Hello,

We are a small sheet-metal shop that also sells teaching kits. Schools and evening classes ask us for a desktop robot arm worked by hobby servos, with five axes and a claw. They want to teach motion and programming on something that looks and moves like a factory arm. We expect to sell 5,000 kits a year. It is a cheap product, and price decides most orders.

In a lesson the arm picks 60 g blocks off the desk about 120 mm in front of the base's turning axis, again and again for an hour. Empty, its fingertips should get at least 300 mm from the shoulder axis. The claw must open to at least 50 mm and hold flat-sided blocks squarely at any width. The whole arm should weigh less than 1 kg. Its foot, which users screw to the desk, must fit within 100 x 100 mm.

Our customers already keep one standard servo as a spare, and every joint must use it. It stalls at 1.08 N m on 6 V and weighs 55 g. The case is 40.7 x 19.7 mm, with ear holes at 48 x 10 mm and a 25-tooth output. Its disc horn is 20 mm across, with four M3 threads on a 14 mm circle. The schools have 6 V bench supplies.

The controller rides on the arm and takes commands by USB. It should leave at least 20 servo channels free for the students' own projects.

Press tools are our largest outlay, so please repeat pieces wherever you can. We don't weld. The buyer builds the kit with a screwdriver, nut drivers and pliers, so nothing may need shimming or matching.

It will be used indoors, on dry desks.

Regards

## Design

**What one servo can hold up**

Every joint gets the same servo, so the arm has to suit its torque. It stalls at 1.08 N m. A hobby servo has no continuous rating, so I allow half, 0.54 N m, for an hour's work. The shoulder decides, because it lifts everything beyond it. My mass estimates are 66 g for the upper arm, 123 g for the forearm, 155 g for the wrist and 134 g for the claw.

- Picking at 120 mm, with claw and block taken on the roll axis: the centres of mass lie 21, 70, 139 and 125 mm ahead of the shoulder, and the block 101 mm. 9.81 x (0.066 x 0.021 + 0.123 x 0.070 + 0.155 x 0.139 + 0.134 x 0.125 + 0.06 x 0.101) = 0.53 N m.
- Stretched out level: the levers are 52, 135, 218, 289 and 351 mm. That makes 0.91 N m empty and 1.11 N m with the block, which stalls the servo.

So the arm works close in and passes through full stretch only when empty.

**Choices that shape the arm**

| Question | Chosen | Alternative | Why it loses |
|---|---|---|---|
| Joint support, yaw to wrist pitch | fork on the horn and an outer bearing | horn alone | The stretched arm tilts the yaw joint with about 1.2 N m. Over the 43 mm between journal and bearing that is 28 N; on the servo's 9 mm journal alone it is over 130 N |
| Shoulder drive | one servo | two servos on one axis | It could nearly hold full stretch with a block, but needs a seventh servo, and two servos fight unless matched |
| Links | one U bracket, used four times | a link cut to each length | more press tools |
| Claw | parallel linkage | jaws fixed to geared arms | With jaws 82 mm long, the faces stand 35 degrees apart at 50 mm opening |
| Sheet | 2 mm aluminium | 1 mm steel | about 1.5 times the mass, and the shoulder has no torque to spare |

**One hole pattern, one fork**

The horn has four M3 threads on a 14 mm circle. I repeat that pattern, with an 8 mm hole in its middle, on the beams, forks, servo brackets and L bracket. The 8 mm hole clears the horn's centre screw and also seats the outer bearing, an F693ZZ of 3 x 8 x 4 mm.

The fork is 52.5 mm inside. From the horn's face it is 18.6 mm to the servo's ears and another 31.5 mm from there to the far face of the bracket's wall. A self-clinching standoff projects 1 mm, the bearing's flange takes 0.9 mm, and 0.5 mm is float. The float is meant to take up the scatter of the bends without shims; their tolerances and the servo's must still be summed against it.

Each fork's axis lies 52 mm from its web. Two forks back to back make a 104 mm upper arm. The forearm is 98 mm, the wrist 47 mm to its horn, and the claw 107 mm, which gives 356 mm of reach.

I check the L bracket in the forearm, because it is a single folded sheet in the load's path. If the elbow stalls against an obstacle, 1,080 N mm bends a section of 21.8 x 2 mm beside the fold: 1,080 / 14.5 = 74 MPa. 5052-H32 yields at roughly twice that.

**Torque, axis by axis**

| Axis | Asked with 60 g | Available |
|---|---|---|
| Yaw | only acceleration, on a level desk | 0.54 long, 1.08 stall |
| Shoulder | 0.53 picking, 1.11 stretched | same |
| Elbow | 0.33 picking, 0.60 stretched | same |
| Wrist pitch | 0.23 with the claw level | same |
| Wrist roll | about 0.02; the claw's 55 g servo hangs 32 mm off the axis | same |

**A claw that stays parallel**

The servo turns one toothed crank, which drives a second 1:1. Each finger hangs on its crank and on two links, all 31 mm long, so it moves without turning. A swing of 62 degrees opens the jaws to 55 mm.

At 0.54 N m each jaw presses with 0.54 / (2 x 0.031) = 8.7 N when nearly shut, before friction. A 60 g block needs about 1.5 N at a friction of 0.2.

The pivots turn on brass bushes that their screws clamp tight, so the play doesn't depend on how hard the buyer tightens. The claw servo hangs on four posts. Their spigots fill its ear holes and set the gears' centres.

**A foot from three equal beams**

Two U beams lie web to web and make a foot of 90 x 88 mm. A third stands on the rear one, with the yaw servo in front and the controller behind. The stretched arm's weight lies well outside this foot, so it has to be screwed down.

**How the pieces are made**

| Piece | Per arm | Material | Process | What it asks of the shape |
|---|---|---|---|---|
| Beam, long U, servo bracket | 3, 4, 5 | aluminium 5052-H32, 2 mm | stamped and folded | 2 mm inside bends; holes beside bends drilled afterwards |
| L bracket, claw plate, wrist flange | 1 each | same | same | same bend radius |
| Cranks | 2 | 5052-H32, 3 mm | blanked, teeth milled, eyes reamed | flat outline |
| Links | 4 | 5052-H32, 3 mm | blanked, eyes reamed | flat outline |
| Finger plates | 6 | 5052-H32, 2 mm | blanked | three make one finger |
| Posts, spacers | 4, 3 | aluminium 6061-T6 | turned | plain steps |
| Pivot bushes | 11 | brass C360 | turned | one flange |
| Controller board | 1 | FR4 | etched and soldered | holes match the beam's |

At 15,000 to 25,000 a year, the three repeated brackets spread the cost of their press tools well. Servos, horns, bearings, standoffs, screws, plugs, ties and the stop switch are bought.

**Power and leads**

Six stalled servos draw 6 x 2.5 = 15 A, so the supply enters through a 16 A terminal and a 15 A fuse. The board has holes for four banks of eight channels. Each of the 32 channels has its own resettable fuse, which holds 1.5 A and trips at 3 A. The students' channels need theirs too, because a shorted lead would burn before the 15 A fuse blows; that costs 26 more fuses than guarding the arm alone. Each fuse is 3.2 x 1.6 mm, and they lie in rows next to the banks. The arm uses one bank; the headers of the other three and the USB socket are soldered on with the board's other components. The model doesn't show these parts or the 15 A fuse yet.

A pupil's finger can get caught in a folding joint, so the kit includes a supply lead with a boxed stop switch. Its button latches, breaks the 6 V wire and bears 16 A; all six servos then go slack. The user screws it to the desk within the pupil's reach, but at least 400 mm from the base's turning axis, because the arm sweeps 21 + 356 = 377 mm around it. The model ends at the terminal and shows neither this lead nor its switch.

The leads run outside the arm in a spiral wrap. Two ties hold it to the forearm and upper arm, and a third on the board keeps its pull off the plugs. The leads are too short for the way, so each takes an extension of 100 or 300 mm.

**Building and repairing it**

The shop presses in the standoffs. The buyer sets each servo to mid-travel, then builds the foot, yaw unit, upper arm, forearm, hand and controller. Each fork slides over its horn and standoff, and its screws go in from outside. The claw's pivots are tightened with the jaws clamped together, which sets them parallel.

A servo inside a fork comes out after its horn screws, centre screw, idler screw and four ear screws. The yaw horn's screws lie under the shoulder servo, so that one has to come out first.

**Check against the brief**

| Target | Verdict |
|---|---|
| 60 g at 120 mm for an hour | not shown: 0.53 against an assumed 0.54 N m, without leads, wrap and acceleration. These must be added, and the hour tested warm; above 0.54 the shoulder needs a balancing spring |
| Reach 300 mm | met, 356 mm, but stretched out level only for seconds: 0.91 N m is above the 0.54 for long work |
| Opening 50 mm, faces square | met, 55 mm, parallel but for the pivots' play |
| Under 1 kg | likely, but not shown: 860 g estimated; the extensions and the spiral wrap add well under 100 g, so a complete arm must be weighed |
| Foot within 100 x 100 mm | met, 90 x 88 mm; the wiring loops about 60 mm behind it |
| Standard servo, 6 V | servo met; supply open: it must give up to 15 A, and the schools have yet to be asked whether theirs do |
| 20 free channels, USB | open until the other three headers, the USB socket and the board's other components are drawn; 26 channels are then free, but they share the 15 A fuse with the arm |
| Hand tools, no shims | tools met, the buyer only drives screws and nuts, plugs and ties; shims open until the tolerances fit the 0.5 mm float |
| Dry desks indoors, no welding | met, aluminium, brass and nickelled screws suit dry rooms; the sheets are screwed together |
| 5,000 a year at a low price | not costed; five pieces need a press tool for only 5,000 a year each. Parts and tools must be priced, and the shop asked for its limit |

Weak spots, of which the hazards stay open until they are mended:

- A block at full stretch stalls the shoulder.
- At 120 mm the claw leans about 22 degrees from upright.
- There are no brakes, so the arm sinks when the supply is switched off or the stop switch is pressed. Springs that balance the shoulder and the elbow have to be worked out.
- There is no sensor outside the servos, so the arm doesn't notice a caught finger; someone has to press the stop switch. The folding joints need guards, or the board needs current sensing that cuts the servos off.
- When the stop switch is released, the arm can jump to its last command, so hands must be clear first. The controller must hold back its pulses after a power cut until a new command comes.
- The shoulder leans forward only to level.
- The claw hangs on the wrist's horn without an outer bearing: 0.13 N m at the middle of the servo's 9 mm journal is over 14 N, and the wear from it has to be tested.
- The jaws are bare metal.

design.py (build123d, millimetres) builds the pieces and their assembly, and ends with product, the parts list, where each made piece names the folder of its shop programs. Its other words: bodies: what moves as one, the first standing still; joins: how the copies of a body hold; joints: a tree, each at 0 in the pose drawn; flexible: thin and springy; loops: pins that close a linkage; couples: gears, screws, belts and cables; cables: drawn only; order: each copy with the way it comes from, and how far; show: about six seconds of the product at work; stands: false if it is held, hung or bolted down; mounted: what a wall, door or bench holds; yearly: how many are made in a year; spec: the ratings, loads, sizes and flows of such a product; drives: what moves each axis; tools: tool points with their payload. Part 1 of 2:

FILE: design.py
"""Six-servo aluminium desktop arm: five axes and a geared parallel claw on a base of three U beams."""
import math

from build123d import *


YAW, SHOULDER, ELBOW, WRIST, ROLL = -2.5, -17.5, 9.5, 31.5, 9
SERVO_SWING = 90
WRIST_MID = -25  # the wrist's angle at its servo's mid-travel, as its horn is set

# Sheet, and the hole pattern that all brackets share
SHEET = 2
BEND_R = 2  # inside; the least that 5052-H32 bears
OUTER_R = BEND_R + SHEET
CENTRE_D, BOLT_D, BOLT_R = 8, 3.2, 7
EDGE = 0.3

# Base beam
BEAM_L, BEAM_H, BEAM_FLANGE, BEAM_CORNER = 90, 28, 44, 5
BEAM_PITCH, BEAM_ROW, BEAM_EXTRA = 35, 32, 13.5

# Long U bracket and L bracket
FORK_SPAN, FORK_W, FORK_REACH = 52.5, 25, 52  # the span: 52 for servo, bracket and bearing, and the bearing's float
FORK_WEB_HOLE, FORK_LEG_HOLES = 18.6, (18, 35)
ANGLE_LONG = 25

# Idler: flanged bearing F693ZZ, screwed by its inner ring to a self-clinching standoff in the servo bracket's wall
BEARING_BORE, BEARING_D, BEARING_W, BEARING_FLANGE_D, BEARING_FLANGE_T = 3, 8, 4, 9.5, 0.9
INNER_RING_D, OUTER_RING_BORE, SHIELD_BORE, SHIELD_SINK = 4.8, 6.6, 4.9, 0.3
CLINCH_D, CLINCH_L = 4.2, 3  # the standoff is the axle's nut, and its end the inner ring's shoulder
BEARING_FLOAT = 0.5  # between flange and leg: the outer ring slides in the leg, and takes up the scatter of the bends

# Servo bracket: x along the servo, y along its shaft from the fork's middle, z up from the floor's underside
SEAT_L, SEAT_W, SEAT_H, SEAT_SPAN, SEAT_CORNER = 58, 37, 25.5, 31.5, 3
WALL_L, WALL_PITCH, TONGUE_L, TAB_X, WING_Y, RELIEF_Y = 42, 7, 37, 20.6, -16.5, 2.4
RELIEF_R = 0.8
WALL_Y = -FORK_SPAN / 2 + BEARING_FLOAT + BEARING_FLANGE_T + CLINCH_L - SHEET
TAB_Y, TONGUE_Y = WALL_Y + SEAT_SPAN, WALL_Y + SEAT_W
AXIS_H, SHAFT_X = 14.5, 10.5
EAR_X, EAR_PITCH = 24, 10  # standard servo, 48 x 10: each ear nut lies with a flat 0.15 off the case, which keeps it from turning
EAR_BOLT_D, WING_HOLE_Y = 4.2, -1

# Standard-size servo, MG996R: z from the ears' underside
CASE_L, CASE_W, CASE_CORNER = 40.7, 19.7, 1.5
CASE_BOTTOM, CASE_TOP, CASE_SEAMS, SEAM = -26, 9.5, (-21, 0.5), 0.3
EAR_L, EAR_W, EAR_T, EAR_HOLE_D, EAR_GAP = 54, 18.5, 2.5, 4.3, 2.4
RIB_T, RIB_H = 1.4, 2
DECK_H, DECK_D, PANEL_L, PANEL_W, PANEL_X, LOBE_D, LOBE_X = 1.5, 19, 12.5, 18, -17.5, 13, -20
PANEL_RIM, BOSS_D, BOSS_TOP, BOSS_BEVEL = 1, 13, 12.8, 1
GROMMET_L, GROMMET_W, GROMMET_TIP_W, GROMMET_H, GROMMET_Z = 4, 6.5, 4.5, 3.8, -21.5
LID_SCREW_X, LID_SCREW_Y, LID_SCREW_D, LID_HEAD, LID_SINK = 18, 7.6, 2, (3.5, 1.4), 0.6
LID_SCREW_L, LID_HOLE_L, LID_HEAD_PLAY = 28, 30, 0.1
JOURNAL_D, JOURNAL_PLAY, JOURNAL_FOOT, SPLINE_TAP = 6, 0.02, 4, 7
SPLINE_TEETH, SPLINE_D, SPLINE_ROOT_D, SPLINE_FOOT, SPLINE_TOP = 25, 5.9, 5.4, 13.5, 16.9  # 25T servo spline

# Disc horn, 25T
HORN_D, HORN_T, HUB_D, HORN_H = 20, 3, 9, 5
HORN_FACE = FORK_SPAN / 2 - TAB_Y
HORN_WEB = HORN_FACE - SPLINE_TOP
SPLINE_PLAY = 0.04

# Claw: x from the wrist horn's face, z from the plate's underside
GEAR_X, MODULE, TEETH, PRESSURE_ANGLE, BACKLASH = 25, 1.5, 19, 20, 0.15
GEAR_Y = MODULE * TEETH / 2
ROOT_R = GEAR_Y - 1.25 * MODULE
DRIVE_TEETH, IDLE_TEETH = (-0.5, 7), (-1, 8)  # the first tooth, in pitches from the line of centres, and the count
CRANK_L, CRANK_T, CRANK_END_R = 31, 3, 4.25
CRANK_BACK = 6  # the arm widens to this on its outer side only: its inner edge clears the link's eye by 1.2 when shut
LINK_X, LINK_Y, LINK_W, LINK_END_R, LINK_T = GEAR_X + 20, 5, 3.5, 3.8, 3
PIVOT_D = 3.1  # close clearance on M3, for the screws that place a pivot or a post
# Each eye of a crank or link is reamed, and turns on a flanged brass bush that its screw clamps to finger or plate
EYE_D, EYE_PLAY, END_PLAY, BUSH_FLANGE_D, BUSH_FLANGE_T, FINE_EDGE = 4.5, 0.04, 0.2, 6, 0.5, 0.15
BUSH_L = BUSH_FLANGE_T + LINK_T + END_PLAY
LIP_W, LIP_H, LIP_R = 20, 11.5, 8
NOTCH_W = 6.5  # room for the wrist horn's centre screw
FLANGE_L, FLANGE_BOLT_X, FLANGE_BOLT_Y = 12.5, 8, 5.5
PLATE_WAIST_X, PLATE_HALF_W, PLATE_SHOULDER, PLATE_NOSE_X, PLATE_NOSE_Y, PLATE_CORNER = 7, 19.5, 4, LINK_X + 5, 8.5, 3
RAIL_W, RAIL_END, WINDOW_W, WINDOW_END = 16.5, 3.5, 8.5, 3.5
BOSS_HOLE_D = 14
PLATE_HOLES = ((GEAR_X + 13, 8), (GEAR_X - 12, 4))
SLOT_Y, SLOT_L, SLOT_W = 7, 13, 4.5
FINGER_PLATES, FINGER_BOSS_R, FINGER_TIP_X, FINGER_TIP_Y = 3, CRANK_END_R, 26, -1
JAW_L, JAW_END, JAW_RAMP, NECK_IN, NECK_OUT, NOSE_R, BLEND_R = 10, 31, 3, -1, 4, 7, 20
SERRATIONS, SERRATION_PITCH, SERRATION_DEPTH = 6, 1.3, 0.4
OPENING, JAW_GAP = 55, 0.2
GRIP_SWING = round(math.degrees(math.asin((OPENING - JAW_GAP) / 2 / CRANK_L)), 1)
GRIP_SHUT = -3  # the jaws meet at -0.2; play and backlash take up to 1.3 more, and the rest is the error by which the servo squeezes
FINGER_T = FINGER_PLATES * SHEET  # the fingers' undersides lie in the plate's
CRANK_Z = FINGER_T + BUSH_FLANGE_T + END_PLAY / 2
LOW_LINK_Z = -BUSH_FLANGE_T - END_PLAY / 2 - LINK_T
SPACER_D, SPACER_L = 6.5, FINGER_T - SHEET
POST_D, POST_L = 6, HORN_FACE - EAR_T - CRANK_Z
# A spigot on each post fills the servo's ear hole: it sets the gears' centres, takes the grip's reaction, and stops the screw crushing the ear
SPIGOT_D, SPIGOT_L = EAR_HOLE_D - 0.1, EAR_T - 0.05
POST_Y = (-GEAR_Y - SHAFT_X + EAR_X, -GEAR_Y - SHAFT_X - EAR_X)

# 32-channel controller board, seen on its parts
BOARD_L, BOARD_W, BOARD_T, BOARD_CORNER, BOARD_INSET = 63.5, 45, 2, 3, 3.5  # 2 thick, as its lower half stands free
STANDOFF_FLATS, STANDOFF_L = 5.5, 8
PIN_PITCH, PIN_W, PIN_H, PIN_TAIL, PIN_HOLE_D, HEADER_H, BANK = 2.54, 0.64, 6, 3, 1, 2.5, 8  # 0.1 inch pin header
TOP_BANK_X, TOP_BANK_Y, SIDE_BANK_X, SIDE_BANK_Y = 10.25, 18.2, 27, 1.5  # the top banks: from the middle between the two upper screws
TERMINAL_AT, TERMINAL_PITCH, TERMINAL_W, TERMINAL_H, TERMINAL_PIN_D, TERMINAL_HOLE_D = (-15.5, -18), 5, 7.6, 10, 1, 1.3
USB_AT = (0, -17.5)  # an upright socket, so that its plug clears the table
FUSE_L, FUSE_W, FUSE_H, FUSE_PITCH = 3.2, 1.6, 0.9, 2.4  # resettable fuse, size 1206, one for each channel
FUSE_ROWS = ((-6.6, 11.8, 0), (12.6, 11.8, 0), (-16, -11.4, 0), (20.8, -1, 90))  # a row's middle and turn, in the order of the banks
TERMINAL_BEVEL, TERMINAL_SCREW_D, TERMINAL_SINK, TERMINAL_SLOT, TERMINAL_MOUTH, TERMINAL_MOUTH_Z = 1.2, 3.6, 2, (0.7, 3.4), (3.2, 3.6), 3.5
PLUG_L, PLUG_W, PLUG_T, PLUG_KEY, PLUG_WINDOW, PLUG_WINDOW_Z = 14, 7.8, 2.5, 0.5, (0.8, 1.5, 3), 8.5  # JR servo plug
PIN_GRIP, PLUG_WIRE_HOLE = 0.04, 1.6  # the header's strip and the plugs' contacts grip the pins by this much

# Leads, spiral wrap and ties
WIRE_D, GROMMET_PITCH = 1.3, 1.5
WRAP_D, TAIL_D, WRAP_PITCH, WRAP_GAP, WRAP_SLANT = 10, 13, 13, 1, 0.5
WRAP_X, WRAP_Y = -6.5, -33.5
TIE_W, TIE_T, TIE_HEAD, TIE_STUB = 2.5, 0.9, 4.5, 1.5
GRIP_AT, GRIP_SPAN, GRIP_HOLE_D = (-16.5, 1.5), 9, 3  # a tie through two holes of the board holds the leads below their plugs

# Screw heads (across, high) and nuts (across flats, high)
PAN_M3, PAN_M4 = (5.5, 2), (7, 2.6)  # JIS B 1111
NUT_M3, THIN_NUT_M3, NUT_M4 = (5.5, 2.4), (5.5, 1.5), (7, 3.2)
LOCK_NUT_H, LOCK_RING_D = 4, 5.2
PITCH = {2: 0.4, 3: 0.5, 4: 0.7}

LOW = (Align.CENTER, Align.CENTER, Align.MIN)
HIGH = (Align.CENTER, Align.CENTER, Align.MAX)
CROSS = [(BOLT_R, 0), (0, BOLT_R), (-BOLT_R, 0), (0, -BOLT_R)]


def polar(radius, degrees):
    return radius * math.cos(math.radians(degrees)), radius * math.sin(math.radians(degrees))


def pattern(*centres):
    """Holes (x, y, diameter) of the common pattern at each centre."""
    return [hole for x, y in centres for hole in [(x, y, CENTRE_D)] + [(x + u, y + v, BOLT_D) for u, v in CROSS]]


def hole_sketch(holes):
    with BuildSketch() as sketch:
        for x, y, d in holes:
            with Locations((x, y)):
                Circle(d / 2)
    return sketch.sketch


def bent_section(*corners):
    """Section of a folded sheet, from the corners of its middle line."""
    with BuildSketch() as sketch:
        with BuildLine():
            FilletPolyline(*corners, radius=BEND_R + SHEET / 2)
        trace(line_width=SHEET)
    return sketch.sketch.clean()


def corners_near(sketch, points):
    return [sketch.vertices().sort_by_distance((x, y, 0))[0] for x, y in points]


BEAM_STATIONS = (-BEAM_PITCH, 0, BEAM_PITCH)
BEAM_WEB_HOLES = pattern(*[(x, 0) for x in BEAM_STATIONS])
BEAM_FLANGE_HOLES = pattern(*[(x, BEAM_ROW) for x in BEAM_STATIONS]) + [(x, BEAM_ROW + BOLT_R, BOLT_D) for x in (-BEAM_EXTRA, BEAM_EXTRA)]
FORK_WEB_HOLES = pattern((0, 0)) + [(0, y, BOLT_D) for y in (-FORK_WEB_HOLE, FORK_WEB_HOLE)]
FORK_SIDE_HOLES = pattern((0, FORK_REACH)) + [(0, z, BOLT_D) for z in FORK_LEG_HOLES]
ANGLE_SHORT = AXIS_H + SHEET
SEAT_FLOOR_HOLES = pattern((-SHAFT_X, 0), (SHAFT_X, 0), (0, -SHAFT_X)) + [(x, y, EAR_BOLT_D) for x in (-EAR_X, EAR_X) for y in (WING_HOLE_Y - EAR_PITCH, WING_HOLE_Y)]
WALL_ROW = [(k - 2.5) * WALL_PITCH for k in range(6)]
SEAT_WALL_HOLES = ([(x, AXIS_H, CLINCH_D if x == -SHAFT_X else BOLT_D) for x in WALL_ROW]
                   + [(x, AXIS_H + z, BOLT_D) for x in (-SHAFT_X, SHAFT_X) for z in (-WALL_PITCH, WALL_PITCH)])
SEAT_TAB_HOLES = [(x, AXIS_H + z, EAR_BOLT_D) for x in (-EAR_X, EAR_X) for z in (-EAR_PITCH / 2, EAR_PITCH / 2)]


def make_beam():
    """Web on z = 0, flanges up, length along x."""
    half = (BEAM_H - SHEET) / 2
    with BuildPart() as beam:
        with BuildSketch(Plane.YZ):
            add(bent_section((-half, BEAM_FLANGE), (-half, SHEET / 2), (half, SHEET / 2), (half, BEAM_FLANGE)))
        extrude(amount=BEAM_L / 2, both=True)
        fillet(beam.edges().filter_by(Axis.Y).group_by(Axis.Z)[-1], BEAM_CORNER)
        extrude(hole_sketch(BEAM_WEB_HOLES), SHEET, mode=Mode.SUBTRACT)
        extrude(Plane.XZ * hole_sketch(BEAM_FLANGE_HOLES), BEAM_H / 2, both=True, mode=Mode.SUBTRACT)
    return beam.part


def round_ended(width, reach):
    """A leg seen flat on: square at y = 0, a half round about y = reach."""
    with BuildSketch() as leg:
        Rectangle(width, reach, align=(Align.CENTER, Align.MIN))
        with Locations((0, reach)):
            Circle(width / 2)
    return leg.sketch


def make_long_u():
    """Web on z = 0, legs up, the joint's axis along y."""
    half, top = (FORK_SPAN + SHEET) / 2, FORK_REACH + FORK_W / 2
    with BuildPart() as fork:
        with BuildSketch(Plane.YZ):
            add(bent_section((-half, top + 1), (-half, SHEET / 2), (half, SHEET / 2), (half, top + 1)))
        extrude(amount=FORK_W, both=True)
        extrude(Plane.XZ * round_ended(FORK_W, FORK_REACH), FORK_SPAN, both=True, mode=Mode.INTERSECT)
        extrude(hole_sketch(FORK_WEB_HOLES), SHEET, mode=Mode.SUBTRACT)
        extrude(Plane.XZ * hole_sketch(FORK_SIDE_HOLES), FORK_SPAN, both=True, mode=Mode.SUBTRACT)
    return fork.part


def make_l_bracket():
    """Short leg on z = 0 along y, long leg up from y = 0."""
    with BuildPart() as angle:
        with BuildSketch(Plane.YZ):
            add(bent_section((ANGLE_SHORT, SHEET / 2), (SHEET / 2, SHEET / 2), (SHEET / 2, ANGLE_LONG)))
        extrude(amount=FORK_W / 2, both=True)
        with BuildSketch(Plane.XY):
            with Locations((0, ANGLE_SHORT)):
                Circle(FORK_W / 2)
        extrude(amount=SHEET)
        with BuildSketch(Plane.XZ):
            with Locations((0, ANGLE_LONG)):
                Circle(FORK_W / 2)
        extrude(amount=-SHEET)
        extrude(hole_sketch(pattern((0, ANGLE_SHORT))), SHEET, mode=Mode.SUBTRACT)
        extrude(Plane.XZ * hole_sketch(pattern((0, ANGLE_LONG))), -SHEET, mode=Mode.SUBTRACT)
    return angle.part


def seat_floor(wall_end, tab_end):
    """The servo bracket's floor, out to where its wall and its tabs end."""
    side = [(WALL_L / 2, wall_end), (WALL_L / 2, WING_Y), (SEAT_L / 2, WING_Y), (SEAT_L / 2, tab_end), (TAB_X, tab_end),
            (TAB_X, RELIEF_Y), (TONGUE_L / 2, RELIEF_Y), (TONGUE_L / 2, TONGUE_Y)]
    with BuildSketch() as floor:
        Polygon(*side, *[(-x, y) for x, y in reversed(side)], align=None)
        fillet(corners_near(floor, [(s * x, y) for s in (-1, 1) for x, y in (side[2], side[7])]), SEAT_CORNER)
        fillet(corners_near(floor, [(s * x, y) for s in (-1, 1) for x, y in (side[1], side[5], side[6])]), RELIEF_R)
    return floor.sketch


def make_servo_bracket():
    wall_start, tab_start = WALL_Y + OUTER_R, TAB_Y - OUTER_R
    with BuildPart() as seat:
        extrude(seat_floor(wall_start, tab_start), SHEET)
        with BuildSketch(Plane.YZ):
            add(bent_section((WING_Y - 2, SHEET / 2), (WALL_Y + SHEET / 2, SHEET / 2), (WALL_Y + SHEET / 2, SEAT_H)))
        extrude(amount=WALL_L / 2, both=True)
        with BuildSketch(Plane.YZ.offset(TAB_X), Plane.YZ.offset(-SEAT_L / 2)):
            add(bent_section((RELIEF_Y, SHEET / 2), (TAB_Y - SHEET / 2, SHEET / 2), (TAB_Y - SHEET / 2, SEAT_H)))
        extrude(amount=SEAT_L / 2 - TAB_X)
        fillet(seat.edges().filter_by(Axis.Y).group_by(Axis.Z)[-1], SEAT_CORNER)
        extrude(hole_sketch(SEAT_FLOOR_HOLES), SHEET, mode=Mode.SUBTRACT)
        extrude(Plane.XZ.offset(-WALL_Y) * hole_sketch(SEAT_WALL_HOLES), -SHEET, mode=Mode.SUBTRACT)
        extrude(Plane.XZ.offset(-TAB_Y) * hole_sketch(SEAT_TAB_HOLES), SHEET, mode=Mode.SUBTRACT)
    return seat.part


def lip(side):
    """The end that is bent up (1) or down (-1) against the wrist horn, with half the horn's round."""
    with BuildPart() as part:
        with BuildSketch(Plane.XZ):
            add(bent_section((OUTER_R + 1, side * SHEET / 2), (SHEET / 2, side * SHEET / 2), (SHEET / 2, side * (LIP_H + 1))))
        extrude(amount=LIP_W, both=True)
        with BuildSketch(Plane.YZ) as face:
            Rectangle(LIP_W, 2 * LIP_H)
            fillet(face.vertices(), LIP_R)
        extrude(amount=OUTER_R + 1, mode=Mode.INTERSECT)
        with BuildSketch(Plane.YZ):
            with Locations((0, side * BOLT_R)):
                Circle(BOLT_D / 2)
            Rectangle(NOTCH_W, 2 * OUTER_R)
        extrude(amount=OUTER_R, mode=Mode.SUBTRACT)
    return part.part


FLANGE_HOLES = [(FLANGE_BOLT_X, y, BOLT_D) for y in (-FLANGE_BOLT_Y, FLANGE_BOLT_Y)]
POSTS = [(GEAR_X + x, y) for y in POST_Y for x in (-EAR_PITCH / 2, EAR_PITCH / 2)]


def claw_plate_face(start):
    """The flat of the claw plate from x = start on, with its holes and the servo's window."""
    side = [(start, LIP_W / 2), (PLATE_WAIST_X, LIP_W / 2), (GEAR_X - PLATE_SHOULDER, PLATE_HALF_W), (GEAR_X + PLATE_SHOULDER, PLATE_HALF_W), (PLATE_NOSE_X, PLATE_NOSE_Y)]
    with BuildSketch() as face:
        Polygon(*[(x, -y) for x, y in side], *reversed(side), align=None)
        with Locations((GEAR_X, 0)):
            Rectangle(RAIL_W, RAIL_END - POST_Y[1], align=(Align.CENTER, Align.MAX))
        rail_end = [(GEAR_X + s * RAIL_W / 2, POST_Y[1] - RAIL_END) for s in (-1, 1)]
        fillet(corners_near(face, [*side[1:], *rail_end, (PLATE_NOSE_X, -PLATE_NOSE_Y), (PLATE_WAIST_X, -LIP_W / 2)]), PLATE_CORNER)
        fillet(corners_near(face, [(x, -PLATE_HALF_W + 2) for x, y in rail_end]), SHEET / 2)
        with Locations((GEAR_X, -GEAR_Y)):
            Circle(BOSS_HOLE_D / 2, mode=Mode.SUBTRACT)
            RectangleRounded(WINDOW_W, -POST_Y[1] - WINDOW_END - GEAR_Y, SHEET / 2, align=(Align.CENTER, Align.MAX), mode=Mode.SUBTRACT)
        with Locations((GEAR_X, SLOT_Y)):
            SlotOverall(SLOT_L, SLOT_W, mode=Mode.SUBTRACT)
        add(hole_sketch(CLAW_PLATE_HOLES), mode=Mode.SUBTRACT)
    return face.sketch


CLAW_PLATE_HOLES = (FLANGE_HOLES + [(x, 0, d) for x, d in PLATE_HOLES]
                    + [(x, y, PIVOT_D) for x, y in (*POSTS, (GEAR_X, GEAR_Y), (LINK_X, LINK_Y), (LINK_X, -LINK_Y))])


def make_claw_plate():
    with BuildPart() as plate:
        extrude(claw_plate_face(OUTER_R), SHEET)
        add(lip(1))
    return plate.part


def flange_face(start):
    with BuildSketch() as face:
        with Locations((start, 0)):
            Rectangle(FLANGE_L - start, LIP_W, align=(Align.MIN, Align.CENTER))
        fillet(face.vertices().group_by(Axis.X)[-1], PLATE_CORNER)
        add(hole_sketch(FLANGE_HOLES), mode=Mode.SUBTRACT)
    return face.sketch


def make_wrist_flange():
    with BuildPart() as flange:
        extrude(flange_face(OUTER_R), -SHEET)
        add(lip(-1))
    return flange.part


TOOTH_ANGLE, TIP_R = 360 / TEETH, GEAR_Y + MODULE
BASE_R = GEAR_Y * math.cos(math.radians(PRESSURE_ANGLE))


def gap_flank(turn, side):
    """Three points of the involute, root to tip, on one side of the tooth gap that lies at this angle."""
    involute = lambda r: math.degrees(math.tan(math.acos(BASE_R / r)) - math.acos(BASE_R / r))
    half = lambda r: math.degrees((math.pi * MODULE / 2 + BACKLASH) / (2 * GEAR_Y)) - involute(GEAR_Y) + involute(r)
    return [polar(r, turn + side * half(r)) for r in (BASE_R, GEAR_Y, TIP_R)]


def gap_angles(teeth, side):
    """The gaps before, between and after a crank's teeth, anticlockwise."""
    first, count = teeth
    return sorted(side * (90 + (first - 0.5 + k) * TOOTH_ANGLE) for k in range(count + 1))


def crank_arm(side):
    """The arm along +x, with its straight edge on the +y (1) or -y (-1) side."""
    with BuildSketch() as arm:
        corners = [(0, -side * CRANK_BACK), (CRANK_L, -side * CRANK_END_R), (CRANK_L, side * CRANK_END_R), (0, side * CRANK_END_R)]
        Polygon(*corners[::side], align=None)
        with Locations((CRANK_L, 0)):
            Circle(CRANK_END_R)
    return arm.sketch


def crank_holes(centre_d):
    return [(0, 0, centre_d), (BOLT_R, 0, BOLT_D), (-BOLT_R, 0, BOLT_D), (CRANK_L, 0, EYE_D)]


def crank_face(teeth, side, centre_d):
    """A crank with its teeth on the +y (1) or -y (-1) side; each flank is one arc, and each root a full round."""
    gaps = gap_angles(teeth, side)
    with BuildSketch() as face:
        with BuildLine():
            for before, after in zip(gaps, gaps[1:]):
                rising, falling = gap_flank(before, 1), gap_flank(after, -1)
                TangentArc(polar(ROOT_R, before), rising[0], tangent=polar(1, before + 90))
                ThreePointArc(*rising)
                RadiusArc(rising[2], falling[2], -TIP_R)
                ThreePointArc(*falling)
                TangentArc(polar(ROOT_R, after), falling[0], tangent=polar(1, after - 90))
            ThreePointArc(polar(ROOT_R, gaps[-1]), polar(ROOT_R, -side * 90), polar(ROOT_R, gaps[0]))
        make_face()
        add(crank_arm(side))
        add(hole_sketch(crank_holes(centre_d)), mode=Mode.SUBTRACT)
    return face.sketch


def make_drive_crank():
    with BuildPart() as crank:
        extrude(crank_face(DRIVE_TEETH, 1, CENTRE_D), CRANK_T, dir=(0, 0, 1))
    return crank.part


def make_idle_crank():
    with BuildPart() as crank:
        extrude(crank_face(IDLE_TEETH, -1, EYE_D), CRANK_T, dir=(0, 0, 1))
    return crank.part


def make_link():
    with BuildPart() as link:
        with BuildSketch() as face:
            Rectangle(CRANK_L, LINK_W, align=(Align.MIN, Align.CENTER))
            with Locations((0, 0), (CRANK_L, 0)):
                Circle(LINK_END_R)
            fillet([v for v in face.vertices() if abs(abs(v.Y) - LINK_W / 2) < 0.01], SHEET)
            with Locations((0, 0), (CRANK_L, 0)):
                Circle(EYE_D / 2, mode=Mode.SUBTRACT)
        extrude(amount=LINK_T)
    return link.part


KNUCKLE = (GEAR_X - LINK_X, GEAR_Y - LINK_Y)


def make_finger_plate():
    """Origin at the link's pivot, the crank's pivot at KNUCKLE, the serrated jaw facing -y."""
    jaw_y = -LINK_Y + JAW_GAP / 2
    slope = math.degrees(math.atan2(KNUCKLE[1], KNUCKLE[0]))
    with BuildSketch() as nose:
        corners = [(0, NECK_IN), (JAW_END - JAW_L - JAW_RAMP, NECK_IN), (JAW_END - JAW_L, jaw_y), (JAW_END, jaw_y), (JAW_END, NECK_OUT), (0, NECK_OUT)]
        Polygon(*corners, align=None)
        fillet(corners_near(nose, corners[4:5]), NOSE_R)
        fillet(corners_near(nose, corners[1:4]), SHEET / 2)
        with Locations((JAW_END - JAW_L / 2, jaw_y)), GridLocations(SERRATION_PITCH, 0, SERRATIONS, 1):
            RegularPolygon(SERRATION_DEPTH, 4, mode=Mode.SUBTRACT)
    with BuildPart() as finger:
        with BuildSketch() as face:
            with Locations((KNUCKLE[0] / 2, KNUCKLE[1] / 2)):
                SlotCenterToCenter(math.hypot(*KNUCKLE), 2 * FINGER_BOSS_R, rotation=slope)
            add(nose)
            fillet(corners_near(face, [(FINGER_BOSS_R, NECK_IN)]), SHEET)
            with BuildLine():
                back = [Vector(polar(FINGER_BOSS_R, slope - 90)) + at for at in (KNUCKLE, (0, 0))]
                crotch = back[1] + (back[1] - back[0]) * (back[1].Y - NECK_OUT) / (back[0].Y - back[1].Y)
                blend = FilletPolyline(back[0], crotch, (JAW_END - NOSE_R, NECK_OUT), radius=BLEND_R)
                Polyline(blend @ 1, (0, 0), blend @ 0)
            make_face()
        extrude(amount=SHEET)
        extrude(hole_sketch([(0, 0, PIVOT_D), (*KNUCKLE, PIVOT_D), (FINGER_TIP_X, FINGER_TIP_Y, PIVOT_D)]), SHEET, mode=Mode.SUBTRACT)
    return finger.part


def ring(outside, bore, height, edge=0):
    with BuildPart() as part:
        Cylinder(outside / 2, height, align=LOW)
        if edge:
            chamfer(part.edges().filter_by(GeomType.CIRCLE), edge)
        Cylinder(bore / 2, height, align=LOW, mode=Mode.SUBTRACT)
    return part.part


def stepped_sleeve(foot_d, foot_l, pin_d, length, bore):
    """A foot on z = 0 and a thinner pin above it, with their outer edges broken."""
    with BuildPart() as part:
        Cylinder(foot_d / 2, foot_l, align=LOW)
        Cylinder(pin_d / 2, length, align=LOW)
        rims = part.edges().filter_by(GeomType.CIRCLE)
        chamfer([*rims.group_by(SortBy.RADIUS)[-1], rims.sort_by(Axis.Z)[-1]], FINE_EDGE)
        Cylinder(bore / 2, length, align=LOW, mode=Mode.SUBTRACT)
    return part.part


def make_post():
    return stepped_sleeve(POST_D, POST_L, SPIGOT_D, POST_L + SPIGOT_L, 3)  # tapped M3 through


def make_bush():
    return stepped_sleeve(BUSH_FLANGE_D, BUSH_FLANGE_T, EYE_D - EYE_PLAY, BUSH_L, PIVOT_D)


def make_spacer():
    return ring(SPACER_D, PIVOT_D, SPACER_L, FINE_EDGE)


def spline_points(play=0):
    return [polar(((SPLINE_ROOT_D if k % 2 else SPLINE_D) + play) / 2, k * 180 / SPLINE_TEETH) for k in range(2 * SPLINE_TEETH)]


def make_horn():
    """Bought. Face on z = 0, hub down."""
    with BuildPart() as horn:
        Cylinder(HORN_D / 2, HORN_T, align=HIGH)
        Cylinder(HUB_D / 2, HORN_H, align=HIGH)
        rims = horn.edges().filter_by(GeomType.CIRCLE)
        chamfer([*rims.group_by(SortBy.RADIUS)[-1], rims.sort_by(Axis.Z)[0]], EDGE)
        with BuildSketch(Plane.XY.offset(-HORN_H)):
            Polygon(*spline_points(SPLINE_PLAY), align=None)
        extrude(amount=HORN_H - HORN_WEB, mode=Mode.SUBTRACT)
        Hole(BOLT_D / 2)
        with Locations(*CROSS):
            Hole(3 / 2)  # tapped M3
    return horn.part


LID_SCREWS = [(-SHAFT_X + s * LID_SCREW_X, t * LID_SCREW_Y) for s in (-1, 1) for t in (-1, 1)]
EARS = [(-SHAFT_X + s * EAR_X, t * EAR_PITCH / 2) for s in (-1, 1) for t in (-1, 1)]


def make_servo_case():
    """Bought. Origin on the shaft at the ears' underside; the motor's end lies toward -x."""
    middle, front = -SHAFT_X, CASE_L / 2 - SHAFT_X
    with BuildPart() as case:
        with BuildSketch(Plane.XY.offset(CASE_BOTTOM)):
            with Locations((middle, 0)):
                RectangleRounded(CASE_L, CASE_W, CASE_CORNER)
        extrude(amount=CASE_TOP - CASE_BOTTOM)
        chamfer([*case.edges().group_by(Axis.Z)[0], *case.edges().group_by(Axis.Z)[-1]], 2 * SEAM)
        with BuildSketch(*[Plane.XY.offset(z) for z in CASE_SEAMS]):
            with Locations((middle, 0)):
                Rectangle(CASE_L + 1, CASE_W + 1)
                RectangleRounded(CASE_L - 2 * SEAM, CASE_W - 2 * SEAM, CASE_CORNER - SEAM, mode=Mode.SUBTRACT)
        extrude(amount=SEAM, mode=Mode.SUBTRACT)
        with BuildSketch():
            with Locations((middle, 0)):
                RectangleRounded(EAR_L, EAR_W, CASE_CORNER)
            with Locations(*EARS):
                Circle(EAR_HOLE_D / 2, mode=Mode.SUBTRACT)
            with Locations(*[(middle + s * EAR_L / 2, t * EAR_PITCH / 2) for s in (-1, 1) for t in (-1, 1)]):
                Rectangle(EAR_L - 2 * EAR_X, EAR_GAP, mode=Mode.SUBTRACT)
        extrude(amount=EAR_T)
        with BuildSketch(Plane.XZ):
            with Locations((middle, EAR_T)):
                Polygon((-EAR_L / 2, 0), (EAR_L / 2, 0), (CASE_L / 2, RIB_H), (-CASE_L / 2, RIB_H), align=None)
        extrude(amount=RIB_T / 2, both=True)
        with BuildSketch(Plane.XY.offset(CASE_TOP)):
            Circle(DECK_D / 2)
            with Locations((PANEL_X, 0)):
                RectangleRounded(PANEL_L, PANEL_W, PANEL_RIM)
            with Locations((PANEL_X / 2, 0)):
                Rectangle(-PANEL_X, LOBE_D)
        extrude(amount=DECK_H)
        with BuildSketch(Plane.XY.offset(CASE_TOP)):
            with Locations((LOBE_X, 0)):
                Circle(LOBE_D / 2)
        extrude(amount=DECK_H / 2)
        with BuildSketch(Plane.XY.offset(CASE_TOP + DECK_H)):
            with Locations((PANEL_X, 0)):
                Rectangle(PANEL_L - 2 * PANEL_RIM, PANEL_W - 2 * PANEL_RIM)
        extrude(amount=-SEAM, mode=Mode.SUBTRACT)
        Cylinder(BOSS_D / 2, BOSS_TOP, align=LOW)
        chamfer(case.edges().group_by(Axis.Z)[-1], BOSS_BEVEL)
        with BuildSketch(Plane.XY.offset(GROMMET_Z)):
            with Locations((front, 0)):
                Polygon((-1, -GROMMET_W / 2), (0, -GROMMET_W / 2), (GROMMET_L, -GROMMET_TIP_W / 2), (GROMMET_L, GROMMET_TIP_W / 2), (0, GROMMET_W / 2), (-1, GROMMET_W / 2), align=None)
        extrude(amount=GROMMET_H / 2, both=True)
        with Locations((0, 0, JOURNAL_FOOT)):
            Cylinder(JOURNAL_D / 2 + JOURNAL_PLAY, BOSS_TOP, align=LOW, mode=Mode.SUBTRACT)
        with Locations(*[(x, y, CASE_BOTTOM) for x, y in LID_SCREWS]):
            Cylinder(LID_HEAD[0] / 2 + LID_HEAD_PLAY, LID_SINK, align=LOW, mode=Mode.SUBTRACT)
            Cylinder(LID_SCREW_D / 2, LID_SINK + LID_HOLE_L, align=LOW, mode=Mode.SUBTRACT)
    return case.part


def make_servo_output():
    """Bought, the moving part of the servo: journal and 25T spline, tapped M3."""
    with BuildPart() as shaft:
        with Locations((0, 0, JOURNAL_FOOT)):
            Cylinder(JOURNAL_D / 2, SPLINE_FOOT - JOURNAL_FOOT, align=LOW)
        with BuildSketch(Plane.XY.offset(SPLINE_FOOT)):
            Polygon(*spline_points(), align=None)
        extrude(amount=SPLINE_TOP - SPLINE_FOOT)
        with Locations((0, 0, SPLINE_TOP)):
            Hole(3 / 2, SPLINE_TAP)
    return shaft.part


def pan_screw(d, length, head):
    """Bought. Cross-recessed pan head on z = 0, shank down."""
    across, high = head
    with BuildPart() as screw:
        Cylinder(across / 2, high, align=LOW)
        fillet(screw.edges().sort_by(Axis.Z)[-1], high * 0.7)
        Cylinder(d / 2, length, align=HIGH)
        with BuildSketch(Plane.XY.offset(high)):
            Rectangle(across * 0.55, d / 5)
            Rectangle(d / 5, across * 0.55)
        extrude(amount=-high * 0.6, mode=Mode.SUBTRACT)
    return screw.part


def hex_nut(d, size, lock=False):
    """Bought. Stands on z = 0, its flats facing y."""
    flats, high = size
    with BuildPart() as nut:
        with BuildSketch():
            RegularPolygon(flats / 2, 6, major_radius=False)
        extrude(amount=high)
        with BuildPart(mode=Mode.INTERSECT) as blank:
            Cylinder(flats * 0.6, high, align=LOW)
            chamfer(blank.edges().filter_by(GeomType.CIRCLE), flats * 0.09)
        if lock:
            Cylinder(LOCK_RING_D / 2, LOCK_NUT_H, align=LOW)
        Hole(d / 2)
    return nut.part


def make_bearing_inner():
    return ring(INNER_RING_D, BEARING_BORE, BEARING_W)


def make_bearing_outer():
    """Bought. Outer ring with its two shields, flange on z = 0."""
    with BuildPart() as outer:
        Cylinder(BEARING_D / 2, BEARING_W, align=LOW)
        Cylinder(BEARING_FLANGE_D / 2, BEARING_FLANGE_T, align=LOW)
        with Locations((0, 0, 0), (0, 0, BEARING_W)):
            Cylinder(OUTER_RING_BORE / 2, 2 * SHIELD_SINK, mode=Mode.SUBTRACT)
        Hole(SHIELD_BORE / 2)
    return outer.part


# The board is screwed to three of the rear flange's holes, given along the beam and up from its web: two at the top, and one within 25 of terminal and USB socket.
# The second is the flange's nearest hole, 11.5 in from the board's corner, and the third lies behind the board
FLANGE_MOUNTS = [(-BEAM_PITCH, BEAM_ROW + BOLT_R), (BEAM_EXTRA, BEAM_ROW + BOLT_R), (0, BEAM_ROW - BOLT_R)]
BOARD_MIDDLE = (FLANGE_MOUNTS[0][0] + BOARD_L / 2 - BOARD_INSET, FLANGE_MOUNTS[0][1] - BOARD_W / 2 + BOARD_INSET)
BOARD_MOUNTS = [(BOARD_MIDDLE[0] - along, up - BOARD_MIDDLE[1]) for along, up in FLANGE_MOUNTS]
BOARD_HOLES = BOARD_MOUNTS + [(s * (BOARD_L / 2 - BOARD_INSET), BOARD_INSET - BOARD_W / 2) for s in (-1, 1)]
GRIP_HOLES = [(GRIP_AT[0] + s * GRIP_SPAN / 2, GRIP_AT[1]) for s in (-1, 1)]
BANKS = ([((BOARD_MOUNTS[0][0] + BOARD_MOUNTS[1][0]) / 2 + s * TOP_BANK_X, TOP_BANK_Y, 0) for s in (-1, 1)]
         + [(s * SIDE_BANK_X, SIDE_BANK_Y, -s * 90) for s in (-1, 1)])
CHANNELS = [(k - (BANK - 1) / 2) * PIN_PITCH for k in range(BANK)]


def make_board():
    with BuildPart() as board:
        with BuildSketch():
            RectangleRounded(BOARD_L, BOARD_W, BOARD_CORNER)
            with Locations(*BOARD_HOLES):
                Circle(BOLT_D / 2, mode=Mode.SUBTRACT)
            with Locations(*GRIP_HOLES):
                Circle(GRIP_HOLE_D / 2, mode=Mode.SUBTRACT)
            with Locations(*[Location((x, y), turn) for x, y, turn in BANKS]), GridLocations(PIN_PITCH, PIN_PITCH, BANK, 3):
                Circle(PIN_HOLE_D / 2, mode=Mode.SUBTRACT)
            with Locations(TERMINAL_AT), GridLocations(TERMINAL_PITCH, 0, 3, 1):
                Circle(TERMINAL_HOLE_D / 2, mode=Mode.SUBTRACT)
        extrude(amount=BOARD_T)
    return board.part


def make_header():
    """Bought, with its pins in. The strip for eight channels of three pins; stands on z = 0."""
    with BuildPart() as header:
        Box(BANK * PIN_PITCH, 3 * PIN_PITCH, HEADER_H, align=LOW)
        with GridLocations(PIN_PITCH, PIN_PITCH, BANK, 3):
            Box(PIN_W - PIN_GRIP, PIN_W - PIN_GRIP, HEADER_H, align=LOW, mode=Mode.SUBTRACT)
    return header.part


def make_header_pin():
    with BuildPart() as pin:
        with Locations((0, 0, -PIN_TAIL)):
            Box(PIN_W, PIN_W, PIN_TAIL + HEADER_H + PIN_H, align=LOW)
    return pin.part


def make_terminal():
    """Bought. Three ways; the wires enter from -y."""
    with BuildPart() as terminal:
        Box(3 * TERMINAL_PITCH, TERMINAL_W, TERMINAL_H, align=LOW)
        chamfer(terminal.edges().filter_by(Axis.X).group_by(Axis.Z)[-1], TERMINAL_BEVEL)
        with GridLocations(TERMINAL_PITCH, 0, 3, 1):
            Cylinder(TERMINAL_PIN_D / 2, PIN_TAIL, align=HIGH)
            with Locations((0, 0, TERMINAL_H)):
                Hole(TERMINAL_SCREW_D / 2, TERMINAL_SINK)
                Box(*TERMINAL_SLOT, TERMINAL_SINK + 1, align=HIGH, mode=Mode.SUBTRACT)
            with Locations((0, -TERMINAL_W / 2, TERMINAL_MOUTH_Z)):
                Box(TERMINAL_MOUTH[0], TERMINAL_W, TERMINAL_MOUTH[1], mode=Mode.SUBTRACT)
    return terminal.part


def make_fuse():
    """Bought. Stands on z = 0, its length across the row."""
    with BuildPart() as fuse:
        Box(FUSE_W, FUSE_L, FUSE_H, align=LOW)
    return fuse.part


def make_plug():
    """Bought with the lead. Mouth on z = 0, two edges bevelled as its key; the wires run in from the top to their contacts."""
    with BuildPart() as plug:
        Box(PLUG_T, PLUG_W, PLUG_L, align=LOW)
        chamfer(plug.edges().filter_by(Axis.Z).group_by(Axis.X)[-1], PLUG_KEY)
        with GridLocations(0, PIN_PITCH, 1, 3):
            Box(PIN_W - PIN_GRIP, PIN_W - PIN_GRIP, PLUG_L, align=LOW, mode=Mode.SUBTRACT)
            with Locations((0, 0, PLUG_L)):
                Hole(PLUG_WIRE_HOLE / 2, PLUG_L - PIN_H)
            with Locations((-PLUG_T / 2, 0, PLUG_WINDOW_Z)):
                Box(*PLUG_WINDOW, mode=Mode.SUBTRACT)
    return plug.part


def make_standoff():
    """Bought. Nylon, tapped M3 through."""
    return hex_nut(3, (STANDOFF_FLATS, STANDOFF_L))


def make_tie(span, depth, corner, head_on_top=False):
    """Bought. From a hole at the origin along the sheet's back for span toward -x, then round what lies up to depth toward -y."""
    with BuildPart() as tie:
        with BuildSketch():
            for grow, mode in ((TIE_T, Mode.ADD), (0, Mode.SUBTRACT)):
                with BuildSketch(mode=mode) as outline:
                    with Locations((grow - TIE_T / 2, grow)):
                        Rectangle(span - TIE_T + 2 * grow, depth + 2 * grow, align=(Align.MAX, Align.MAX))
                    fillet(outline.vertices().group_by(Axis.Y)[0], corner + grow)
        extrude(amount=TIE_W / 2, both=True)
        with Locations(Location((-span / 2, -depth), 90) if head_on_top else Pos(-span, TIE_HEAD / 2 - depth + corner)):
            Box(TIE_HEAD, TIE_HEAD, TIE_HEAD, align=(Align.MAX, Align.CENTER, Align.CENTER))
            Box(TIE_HEAD + TIE_STUB, TIE_T, TIE_W, align=(Align.MAX, Align.CENTER, Align.CENTER))
    return tie.part


def frame(origin=(0, 0, 0), x=(1, 0, 0), z=(0, 0, 1)):
    return Location(Plane(origin, x_dir=x, z_dir=z))


def spots(place, points, z=0, under=False):
    """Places at height z over points of a frame; under turns them upside down."""
    return [place * Pos(x, y, z) * (FLIP if under else Pos()) for x, y in points]


FLIP = Rot(180, 0, 0)
SIDES = (-1, 1)

# The chain of axes. Each link's frame lies on the axis that moves it, in the middle of its fork.
BASE = Pos()
J1_SEAT = frame((-BEAM_ROW + BEAM_H / 2, 0, BEAM_H + BEAM_ROW + SHAFT_X), (0, 1, 0), (1, 0, 0))
TURRET = Pos(J1_SEAT.position) * Pos(AXIS_H, -SHAFT_X, 0) * Rot(0, 0, YAW)
FORK_OUT = FORK_SPAN / 2 + SHEET
UPPER_ARM = TURRET * Pos(2 * SHAFT_X, 0, FORK_OUT + AXIS_H) * Rot(0, SHOULDER, 0)
FOREARM = UPPER_ARM * Pos(0, 0, 2 * FORK_REACH) * Rot(0, ELBOW, 0)
FOREARM_WEB = 2 * SHAFT_X + ANGLE_LONG
HAND = FOREARM * Pos(0, 0, FOREARM_WEB + FORK_REACH) * Rot(0, WRIST, 0)
CLAW = HAND * Pos(2 * SHAFT_X + FORK_SPAN / 2, 0, 2 * AXIS_H) * Rot(ROLL, 0, 0)

# Brackets, servos and horns, from the base out
BEAMS = [frame((0, 0, BEAM_H / 2), (0, 1, 0), (s, 0, 0)) for s in (1, -1)] + [frame((-BEAM_ROW, 0, BEAM_H), (0, 1, 0))]
SEATS = [J1_SEAT,
         TURRET * frame((SHAFT_X, 0, FORK_OUT), (-1, 0, 0)),
         FOREARM * frame((-AXIS_H, 0, SHAFT_X), (0, 0, 1), (1, 0, 0)),
         HAND * frame((SHAFT_X, 0, AXIS_H), z=(0, 0, -1)),
         HAND * frame((2 * SHAFT_X, SHAFT_X, AXIS_H), (0, -1, 0))]
SERVOS = [seat * frame((end * SHAFT_X, TAB_Y, AXIS_H), (end, 0, 0), (0, 1, 0)) for seat, end in zip(SEATS, (-1, -1, -1, -1, 1))]
SERVOS.append(CLAW * frame((GEAR_X, -GEAR_Y, -POST_L - EAR_T), (0, 1, 0)))
FORKS = [TURRET * frame((FORK_REACH, 0, 0), (0, 1, 0), (-1, 0, 0)),
         UPPER_ARM * frame((0, 0, FORK_REACH), (-1, 0, 0), (0, 0, -1)),
         UPPER_ARM * Pos(0, 0, FORK_REACH),
         FOREARM * Pos(0, 0, FOREARM_WEB)]
ANGLE = FOREARM * frame((-ANGLE_SHORT, 0, FOREARM_WEB), (0, 1, 0), (0, 0, -1))
DRIVE_CRANK, IDLE_CRANK = (CLAW * Pos(GEAR_X, s * GEAR_Y, CRANK_Z) for s in SIDES)
HORNS = [fork * frame((0, -FORK_SPAN / 2, FORK_REACH), z=(0, -1, 0)) for fork in FORKS] + [CLAW * frame(x=(0, 0, 1), z=(1, 0, 0)), DRIVE_CRANK]
IDLERS = [servo * Pos(0, 0, SHEET - SEAT_SPAN) * FLIP for servo in SERVOS[:4]]  # on the wall's inner face, z outward
FINGERS = [CLAW * Pos(LINK_X + CRANK_L, s * LINK_Y, k * SHEET) * (Pos() if s > 0 else Pos(0, 0, SHEET) * FLIP) for s in SIDES for k in range(FINGER_PLATES)]
BOARD = frame((-BEAM_ROW - BEAM_H / 2 - STANDOFF_L, BOARD_MIDDLE[0], BEAM_H + BOARD_MIDDLE[1]), (0, -1, 0), (-1, 0, 0))
HEADER = BOARD * Pos(*BANKS[0][:2], BOARD_T)
FUSES = [BOARD * Pos(x, y, BOARD_T) * Rot(0, 0, turn) * Pos((k - (BANK - 1) / 2) * FUSE_PITCH, 0, 0) for x, y, turn in FUSE_ROWS for k in range(BANK)]
PLUGS = [HEADER * Pos(x, 0, HEADER_H) for x in CHANNELS[:len(SERVOS)]]
TIES = [fork * Pos(0, -FORK_SPAN / 2, z) for fork, z in zip(FORKS[2:], FORK_LEG_HOLES)]
BOARD_TIE = BOARD * frame((*GRIP_HOLES[0], 0), (-1, 0, 0), (0, -1, 0))
LEADS_DEPTH = BOARD_T + 3.5 * WIRE_D  # from the board's back to the top of the leads under their tie

# Bolted joints, each as a frame between its two sheets (heads toward +z) and its holes
BEAM_BOLTS = [(x + s * BOLT_R, 0) for x in BEAM_STATIONS for s in SIDES]
FLANGE_BOLTS = [(x, y) for x, y, d in FLANGE_HOLES]
FRAME_JOINTS = [(BEAMS[0], BEAM_BOLTS), (BEAMS[2], BEAM_BOLTS), (FORKS[1], CROSS), (FORKS[3] * FLIP, CROSS), (CLAW, FLANGE_BOLTS)]
SEAT_JOINTS = [SEATS[0] * Pos(0, -SHAFT_X, 0), SEATS[2] * Pos(SHAFT_X, 0, 0)]
WRIST_JOINT = SEATS[3] * Pos(0, -SHAFT_X, 0)

# The claw's pivots, the servo's side first
KNUCKLES = [(GEAR_X + CRANK_L, s * GEAR_Y) for s in SIDES]
LINK_ROOTS = [(LINK_X, s * LINK_Y) for s in SIDES]
LINK_ENDS = [(LINK_X + CRANK_L, s * LINK_Y) for s in SIDES]

TIPS = [(LINK_X + CRANK_L + FINGER_TIP_X, s * (LINK_Y + FINGER_TIP_Y)) for s in SIDES]
IDLE_PIVOT = [(GEAR_X, GEAR_Y)]
PIVOTS = KNUCKLES + LINK_ENDS + LINK_ROOTS + IDLE_PIVOT

if __name__ == "__main__":
    beam, long_u, servo_bracket, horn = make_beam(), make_long_u(), make_servo_bracket(), make_horn()
    finger_plate, link, post, spacer, bush = make_finger_plate(), make_link(), make_post(), make_spacer(), make_bush()
    servo_case, servo_output, lid_screw = make_servo_case(), make_servo_output(), pan_screw(LID_SCREW_D, LID_SCREW_L, LID_HEAD)
    inner_ring, outer_ring, clinch = make_bearing_inner(), make_bearing_outer(), ring(CLINCH_D, 3, CLINCH_L)
    m3 = {length: pan_screw(3, length, PAN_M3) for length in (5, 6, 8, 10, 18)}
    m4, m4_nut = pan_screw(4, 8, PAN_M4), hex_nut(4, NUT_M4)
    nut, thin_nut, lock_nut = hex_nut(3, NUT_M3), hex_nut(3, THIN_NUT_M3), hex_nut(3, NUT_M3, lock=True)
    plug, header_pin, standoff, fuse = make_plug(), make_header_pin(), make_standoff(), make_fuse()
    tie = make_tie((FORK_W + TIE_T) / 2, WRAP_D / 2 - WRAP_Y - FORK_SPAN / 2, WRAP_D / 2)
    assembly = Compound(children=[
        *[place * beam for place in BEAMS],  # Beam
        *[place * long_u for place in FORKS],  # Long U
        *[place * servo_bracket for place in SEATS],  # Servo bracket
        ANGLE * make_l_bracket(),  # L bracket-1
        *[place * servo_case for place in SERVOS],  # Servo case
        *[place * Pos(0, 0, -HORN_FACE) * servo_output for place in HORNS],  # Servo output
        *[place * lid_screw for servo in SERVOS for place in spots(servo, LID_SCREWS, CASE_BOTTOM + LID_SINK, True)],  # Servo lid screw
        *[place * horn for place in HORNS],  # Horn
        *[place * m3[6] for place in HORNS],  # Centre screw
        *[place * m3[8] for place in spots(HORNS[0], CROSS, 2 * SHEET)],  # Turret screw
        *[place * m3[6] for hub in HORNS[1:4] for place in spots(hub, CROSS, SHEET)],  # Horn screw
        *[place * m3[6] for hub, grip in zip(HORNS[4:], (SHEET, CRANK_T)) for place in spots(hub, CROSS[::2], grip)],  # Horn screw
        *[place * m4 for servo in SERVOS[:5] for place in spots(servo, EARS, EAR_T)],  # Ear screw
        *[place * Rot(0, 0, 90) * m4_nut for servo in SERVOS[:5] for place in spots(servo, EARS, -SHEET, True)],  # Ear nut
        *[place * clinch for place in IDLERS],  # Idler standoff
        *[place * Pos(0, 0, CLINCH_L) * inner_ring for place in IDLERS],  # Bearing inner
        *[place * Pos(0, 0, CLINCH_L) * outer_ring for place in IDLERS],  # Bearing outer
        *[place * Pos(0, 0, CLINCH_L + BEARING_W) * m3[8] for place in IDLERS],  # Idler screw
        *[place * m3[8] for joint, holes in FRAME_JOINTS for place in spots(joint, holes, SHEET)],  # Frame screw
        *[place * nut for joint, holes in FRAME_JOINTS for place in spots(joint, holes, -SHEET, True)],  # Frame nut
        *[place * m3[8] for joint in SEAT_JOINTS for place in spots(joint, CROSS, SHEET)],  # Seat screw
        *[place * nut for joint in SEAT_JOINTS for place in spots(joint, CROSS, -SHEET, True)],  # Seat nut
        *[place * m3[6] for place in spots(WRIST_JOINT, CROSS, SHEET)],  # Wrist screw
        *[place * thin_nut for place in spots(WRIST_JOINT, CROSS, -SHEET, True)],  # Wrist nut
        CLAW * make_claw_plate(),  # Claw plate-1
        CLAW * make_wrist_flange(),  # Wrist flange-1
        *[place * post for place in spots(CLAW, POSTS, 0, True)],  # Post
        *[place * m3[6] for place in spots(CLAW, POSTS, SHEET)],  # Post screw
        *[place * m3[6] for place in spots(CLAW, POSTS, -POST_L - EAR_T, True)],  # Claw servo screw
        DRIVE_CRANK * make_drive_crank(),  # Drive crank-1
        IDLE_CRANK * make_idle_crank(),  # Idle crank-1
        *[place * finger_plate for place in FINGERS],  # Finger plate
        *[place * link for z in (CRANK_Z, LOW_LINK_Z) for place in spots(CLAW, LINK_ROOTS, z)],  # Link
        *[place * spacer for place in spots(CLAW, LINK_ROOTS + IDLE_PIVOT, SHEET)],  # Spacer
        *[place * bush for place in spots(CLAW, PIVOTS, FINGER_T) + spots(CLAW, LINK_ENDS + LINK_ROOTS, 0, True)],  # Pivot bush
        *[place * m3[18] for place in spots(CLAW, PIVOTS, FINGER_T + BUSH_L)],  # Pivot screw
        *[place * lock_nut for at, z in ((KNUCKLES, 0), (LINK_ENDS + LINK_ROOTS, -BUSH_L), (IDLE_PIVOT, 0)) for place in spots(CLAW, at, z, True)],  # Lock nut
        *[place * m3[10] for place in spots(CLAW, TIPS, FINGER_T)],  # Tip screw
        *[place * nut for place in spots(CLAW, TIPS, 0, True)],  # Tip nut
        BOARD * make_board(),  # Controller board-1
        *[place * fuse for place in FUSES],  # Channel fuse
        HEADER * make_header(),  # Servo header-1
        *[HEADER * Pos(x, row * PIN_PITCH) * header_pin for x in CHANNELS for row in (1, 0, -1)],  # Header pin
        BOARD * Pos(*TERMINAL_AT, BOARD_T) * make_terminal(),  # Supply terminal-1
        *[place * plug for place in PLUGS],  # Servo plug
        *[place * standoff for place in spots(BOARD, BOARD_MOUNTS, -STANDOFF_L)],  # Standoff
        *[place * m3[5] for place in spots(BOARD, BOARD_MOUNTS, -STANDOFF_L - SHEET, True)],  # Standoff screw
        *[place * m3[6] for place in spots(BOARD, BOARD_MOUNTS, BOARD_T)],  # Board screw
        *[place * tie for place in TIES],  # Cable tie
        BOARD_TIE * make_tie(GRIP_SPAN, LEADS_DEPTH, WIRE_D / 2, head_on_top=True),  # Board tie-1
    ])


def point(place, x=0, y=0, z=0):
    return list((place * Pos(x, y, z)).position)


def way(place, x=0, y=0, z=1):
    return list((place * Pos(x, y, z)).position - place.position)


def copies(piece, *numbers):
    return [f"{piece}-{n}" for n in numbers]


def run(piece, first, count):
    return copies(piece, *range(first, first + count))


def four(piece, k):
    """The k-th set of four."""
    return run(piece, 4 * k - 3, 4)


def fixed_side(k):
    """Servo k with all that stays with its case."""
    parts = copies("Servo case", k) + four("Servo lid screw", k)
    if k <= 5:
        parts += copies("Servo bracket", k) + four("Ear screw", k) + four("Ear nut", k)
    if k <= 4:
        parts += [f"{piece}-{k}" for piece in ("Bearing inner", "Idler screw", "Idler standoff")]
    return parts


HORN_SCREWS = [four("Turret screw", 1), *[four("Horn screw", k) for k in (1, 2, 3)], run("Horn screw", 13, 2), run("Horn screw", 15, 2)]
HEADER_PINS = run("Header pin", 1, 3 * BANK)
CHANNEL_FUSES = run("Channel fuse", 1, len(FUSES))


def turning_side(k):
    """All that turns with the shaft of servo k."""
    return [f"{piece}-{k}" for piece in ("Servo output", "Horn", "Centre screw") + ("Long U", "Bearing outer") * (k <= 4)] + HORN_SCREWS[k - 1]


def bolts(kind, first, count):
    return run(f"{kind} screw", first, count) + run(f"{kind} nut", first, count)


def finger(k):
    return (run("Finger plate", 3 * k - 2, 3) + bolts("Tip", k, 1) + copies("Pivot screw", k, k + 2) + copies("Lock nut", k, k + 2)
            + copies("Pivot bush", k, k + 2, k + 7))


def put(parts, place, direction=(0, 0, 1), travel=25):
    return {"put": [parts] if isinstance(parts, str) else parts, "from": way(place, *direction), "travel": travel}


DOWN = (0, 0, -1)


def bolt_up(kind, first, count, place):
    return [put(run(f"{kind} screw", first, count), place, travel=9), put(run(f"{kind} nut", first, count), place, DOWN, 5)]


def servo_group(k):
    """The servo and its horn, pushed on at mid-travel."""
    return {"group": f"servo {k}", "steps": [
        {"put": [f"Servo case-{k}", f"Servo output-{k}"]}, put(four("Servo lid screw", k), SERVOS[k - 1], DOWN, 30), put(f"Horn-{k}", SERVOS[k - 1], travel=5)]}


def bracket(k):
    """A servo bracket, with the idler's standoff pressed into its wall."""
    return {"group": f"bracket {k}", "steps": [{"put": [f"Servo bracket-{k}"]}, put(f"Idler standoff-{k}", IDLERS[k - 1], DOWN, 4)]}


def mount_servo(k):
    """The servo drops into its bracket. Each ear nut slides down the case's end, which holds it against turning; the two next to the floor go first."""
    servo, seat = SERVOS[k - 1], SEATS[k - 1]
    ears = sorted(range(4), key=lambda n: (seat.inverse() * servo * Pos(*EARS[n])).position.Z)
    steps = [servo_group(k), put(f"@servo {k}", seat)]
    for pair in (ears[:2], ears[2:]):
        numbers = [4 * k - 3 + n for n in sorted(pair)]
        steps += [put(copies("Ear nut", *numbers), seat), put(copies("Ear screw", *numbers), servo, travel=9)]
    return steps


def bearing(k):
    """It goes into the leg up to its flange, so that the fork slides over horn and standoff with the bearing's float to spare."""
    return put([f"Bearing outer-{k}", f"Bearing inner-{k}"], IDLERS[k - 1], DOWN, 6)


def close_joint(k):
    """Both screws go in from outside, along the axis; the idler's draws the bearing onto its standoff."""
    return [put(f"Idler screw-{k}", IDLERS[k - 1], travel=9), put(f"Centre screw-{k}", HORNS[k - 1], travel=9)]


def horn_screws(k):
    return put(HORN_SCREWS[k - 1], HORNS[k - 1], travel=9)


def finger_group(k):
    plates = [put(name, CLAW) for name in run("Finger plate", 3 * k - 1, 2)]
    return {"group": f"finger {k}", "steps": [{"put": [f"Finger plate-{3 * k - 2}"]}, *plates, *bolt_up("Tip", k, 1, CLAW)]}


# The plate goes on the wrist before the cranks and posts, which stand in line with its two screws
CLAW_STEPS = [
    {"group": "claw plate", "steps": [{"put": ["Claw plate-1"]}, put("Wrist flange-1", CLAW, DOWN), *bolt_up("Frame", 21, 2, CLAW)]},
    put("Centre screw-5", HORNS[4], travel=9), put("@claw plate", HORNS[4]), horn_screws(5),
    put(four("Post", 1), CLAW, DOWN), put(four("Post screw", 1), CLAW),
    {"group": "servo 6", "steps": servo_group(6)["steps"][:2]}, put("@servo 6", CLAW, DOWN),
    # The two screws at the lead's end are set in from the side; a blade of 5 passes the grommet in line with them
    {"put": run("Claw servo screw", 1, 2), "path": [way(CLAW, 0, 0, -7), way(CLAW, 0, 30, 0)]}, put(run("Claw servo screw", 3, 2), CLAW, DOWN, 35),
    put("Horn-6", CLAW), put("Centre screw-6", CLAW), put("Drive crank-1", CLAW), horn_screws(6),
    put(run("Spacer", 1, 3), CLAW), put(run("Pivot bush", 5, 3), CLAW), put("Idle crank-1", CLAW), put(run("Link", 1, 2), CLAW),
    put(run("Pivot screw", 5, 3), CLAW), put("Lock nut-7", CLAW, DOWN, 10),
    put(four("Pivot bush", 1), CLAW, DOWN), put(four("Pivot screw", 1), CLAW),
    finger_group(1), put("@finger 1", CLAW, DOWN), finger_group(2), put("@finger 2", CLAW, DOWN),
    put(run("Pivot bush", 8, 4), CLAW, DOWN, 10), put(run("Link", 3, 2), CLAW, DOWN),
    put(run("Lock nut", 1, 6), CLAW, DOWN, 10),  # drawn tight to 0.6 N m with the jaws clamped flat together, which sets them parallel
]
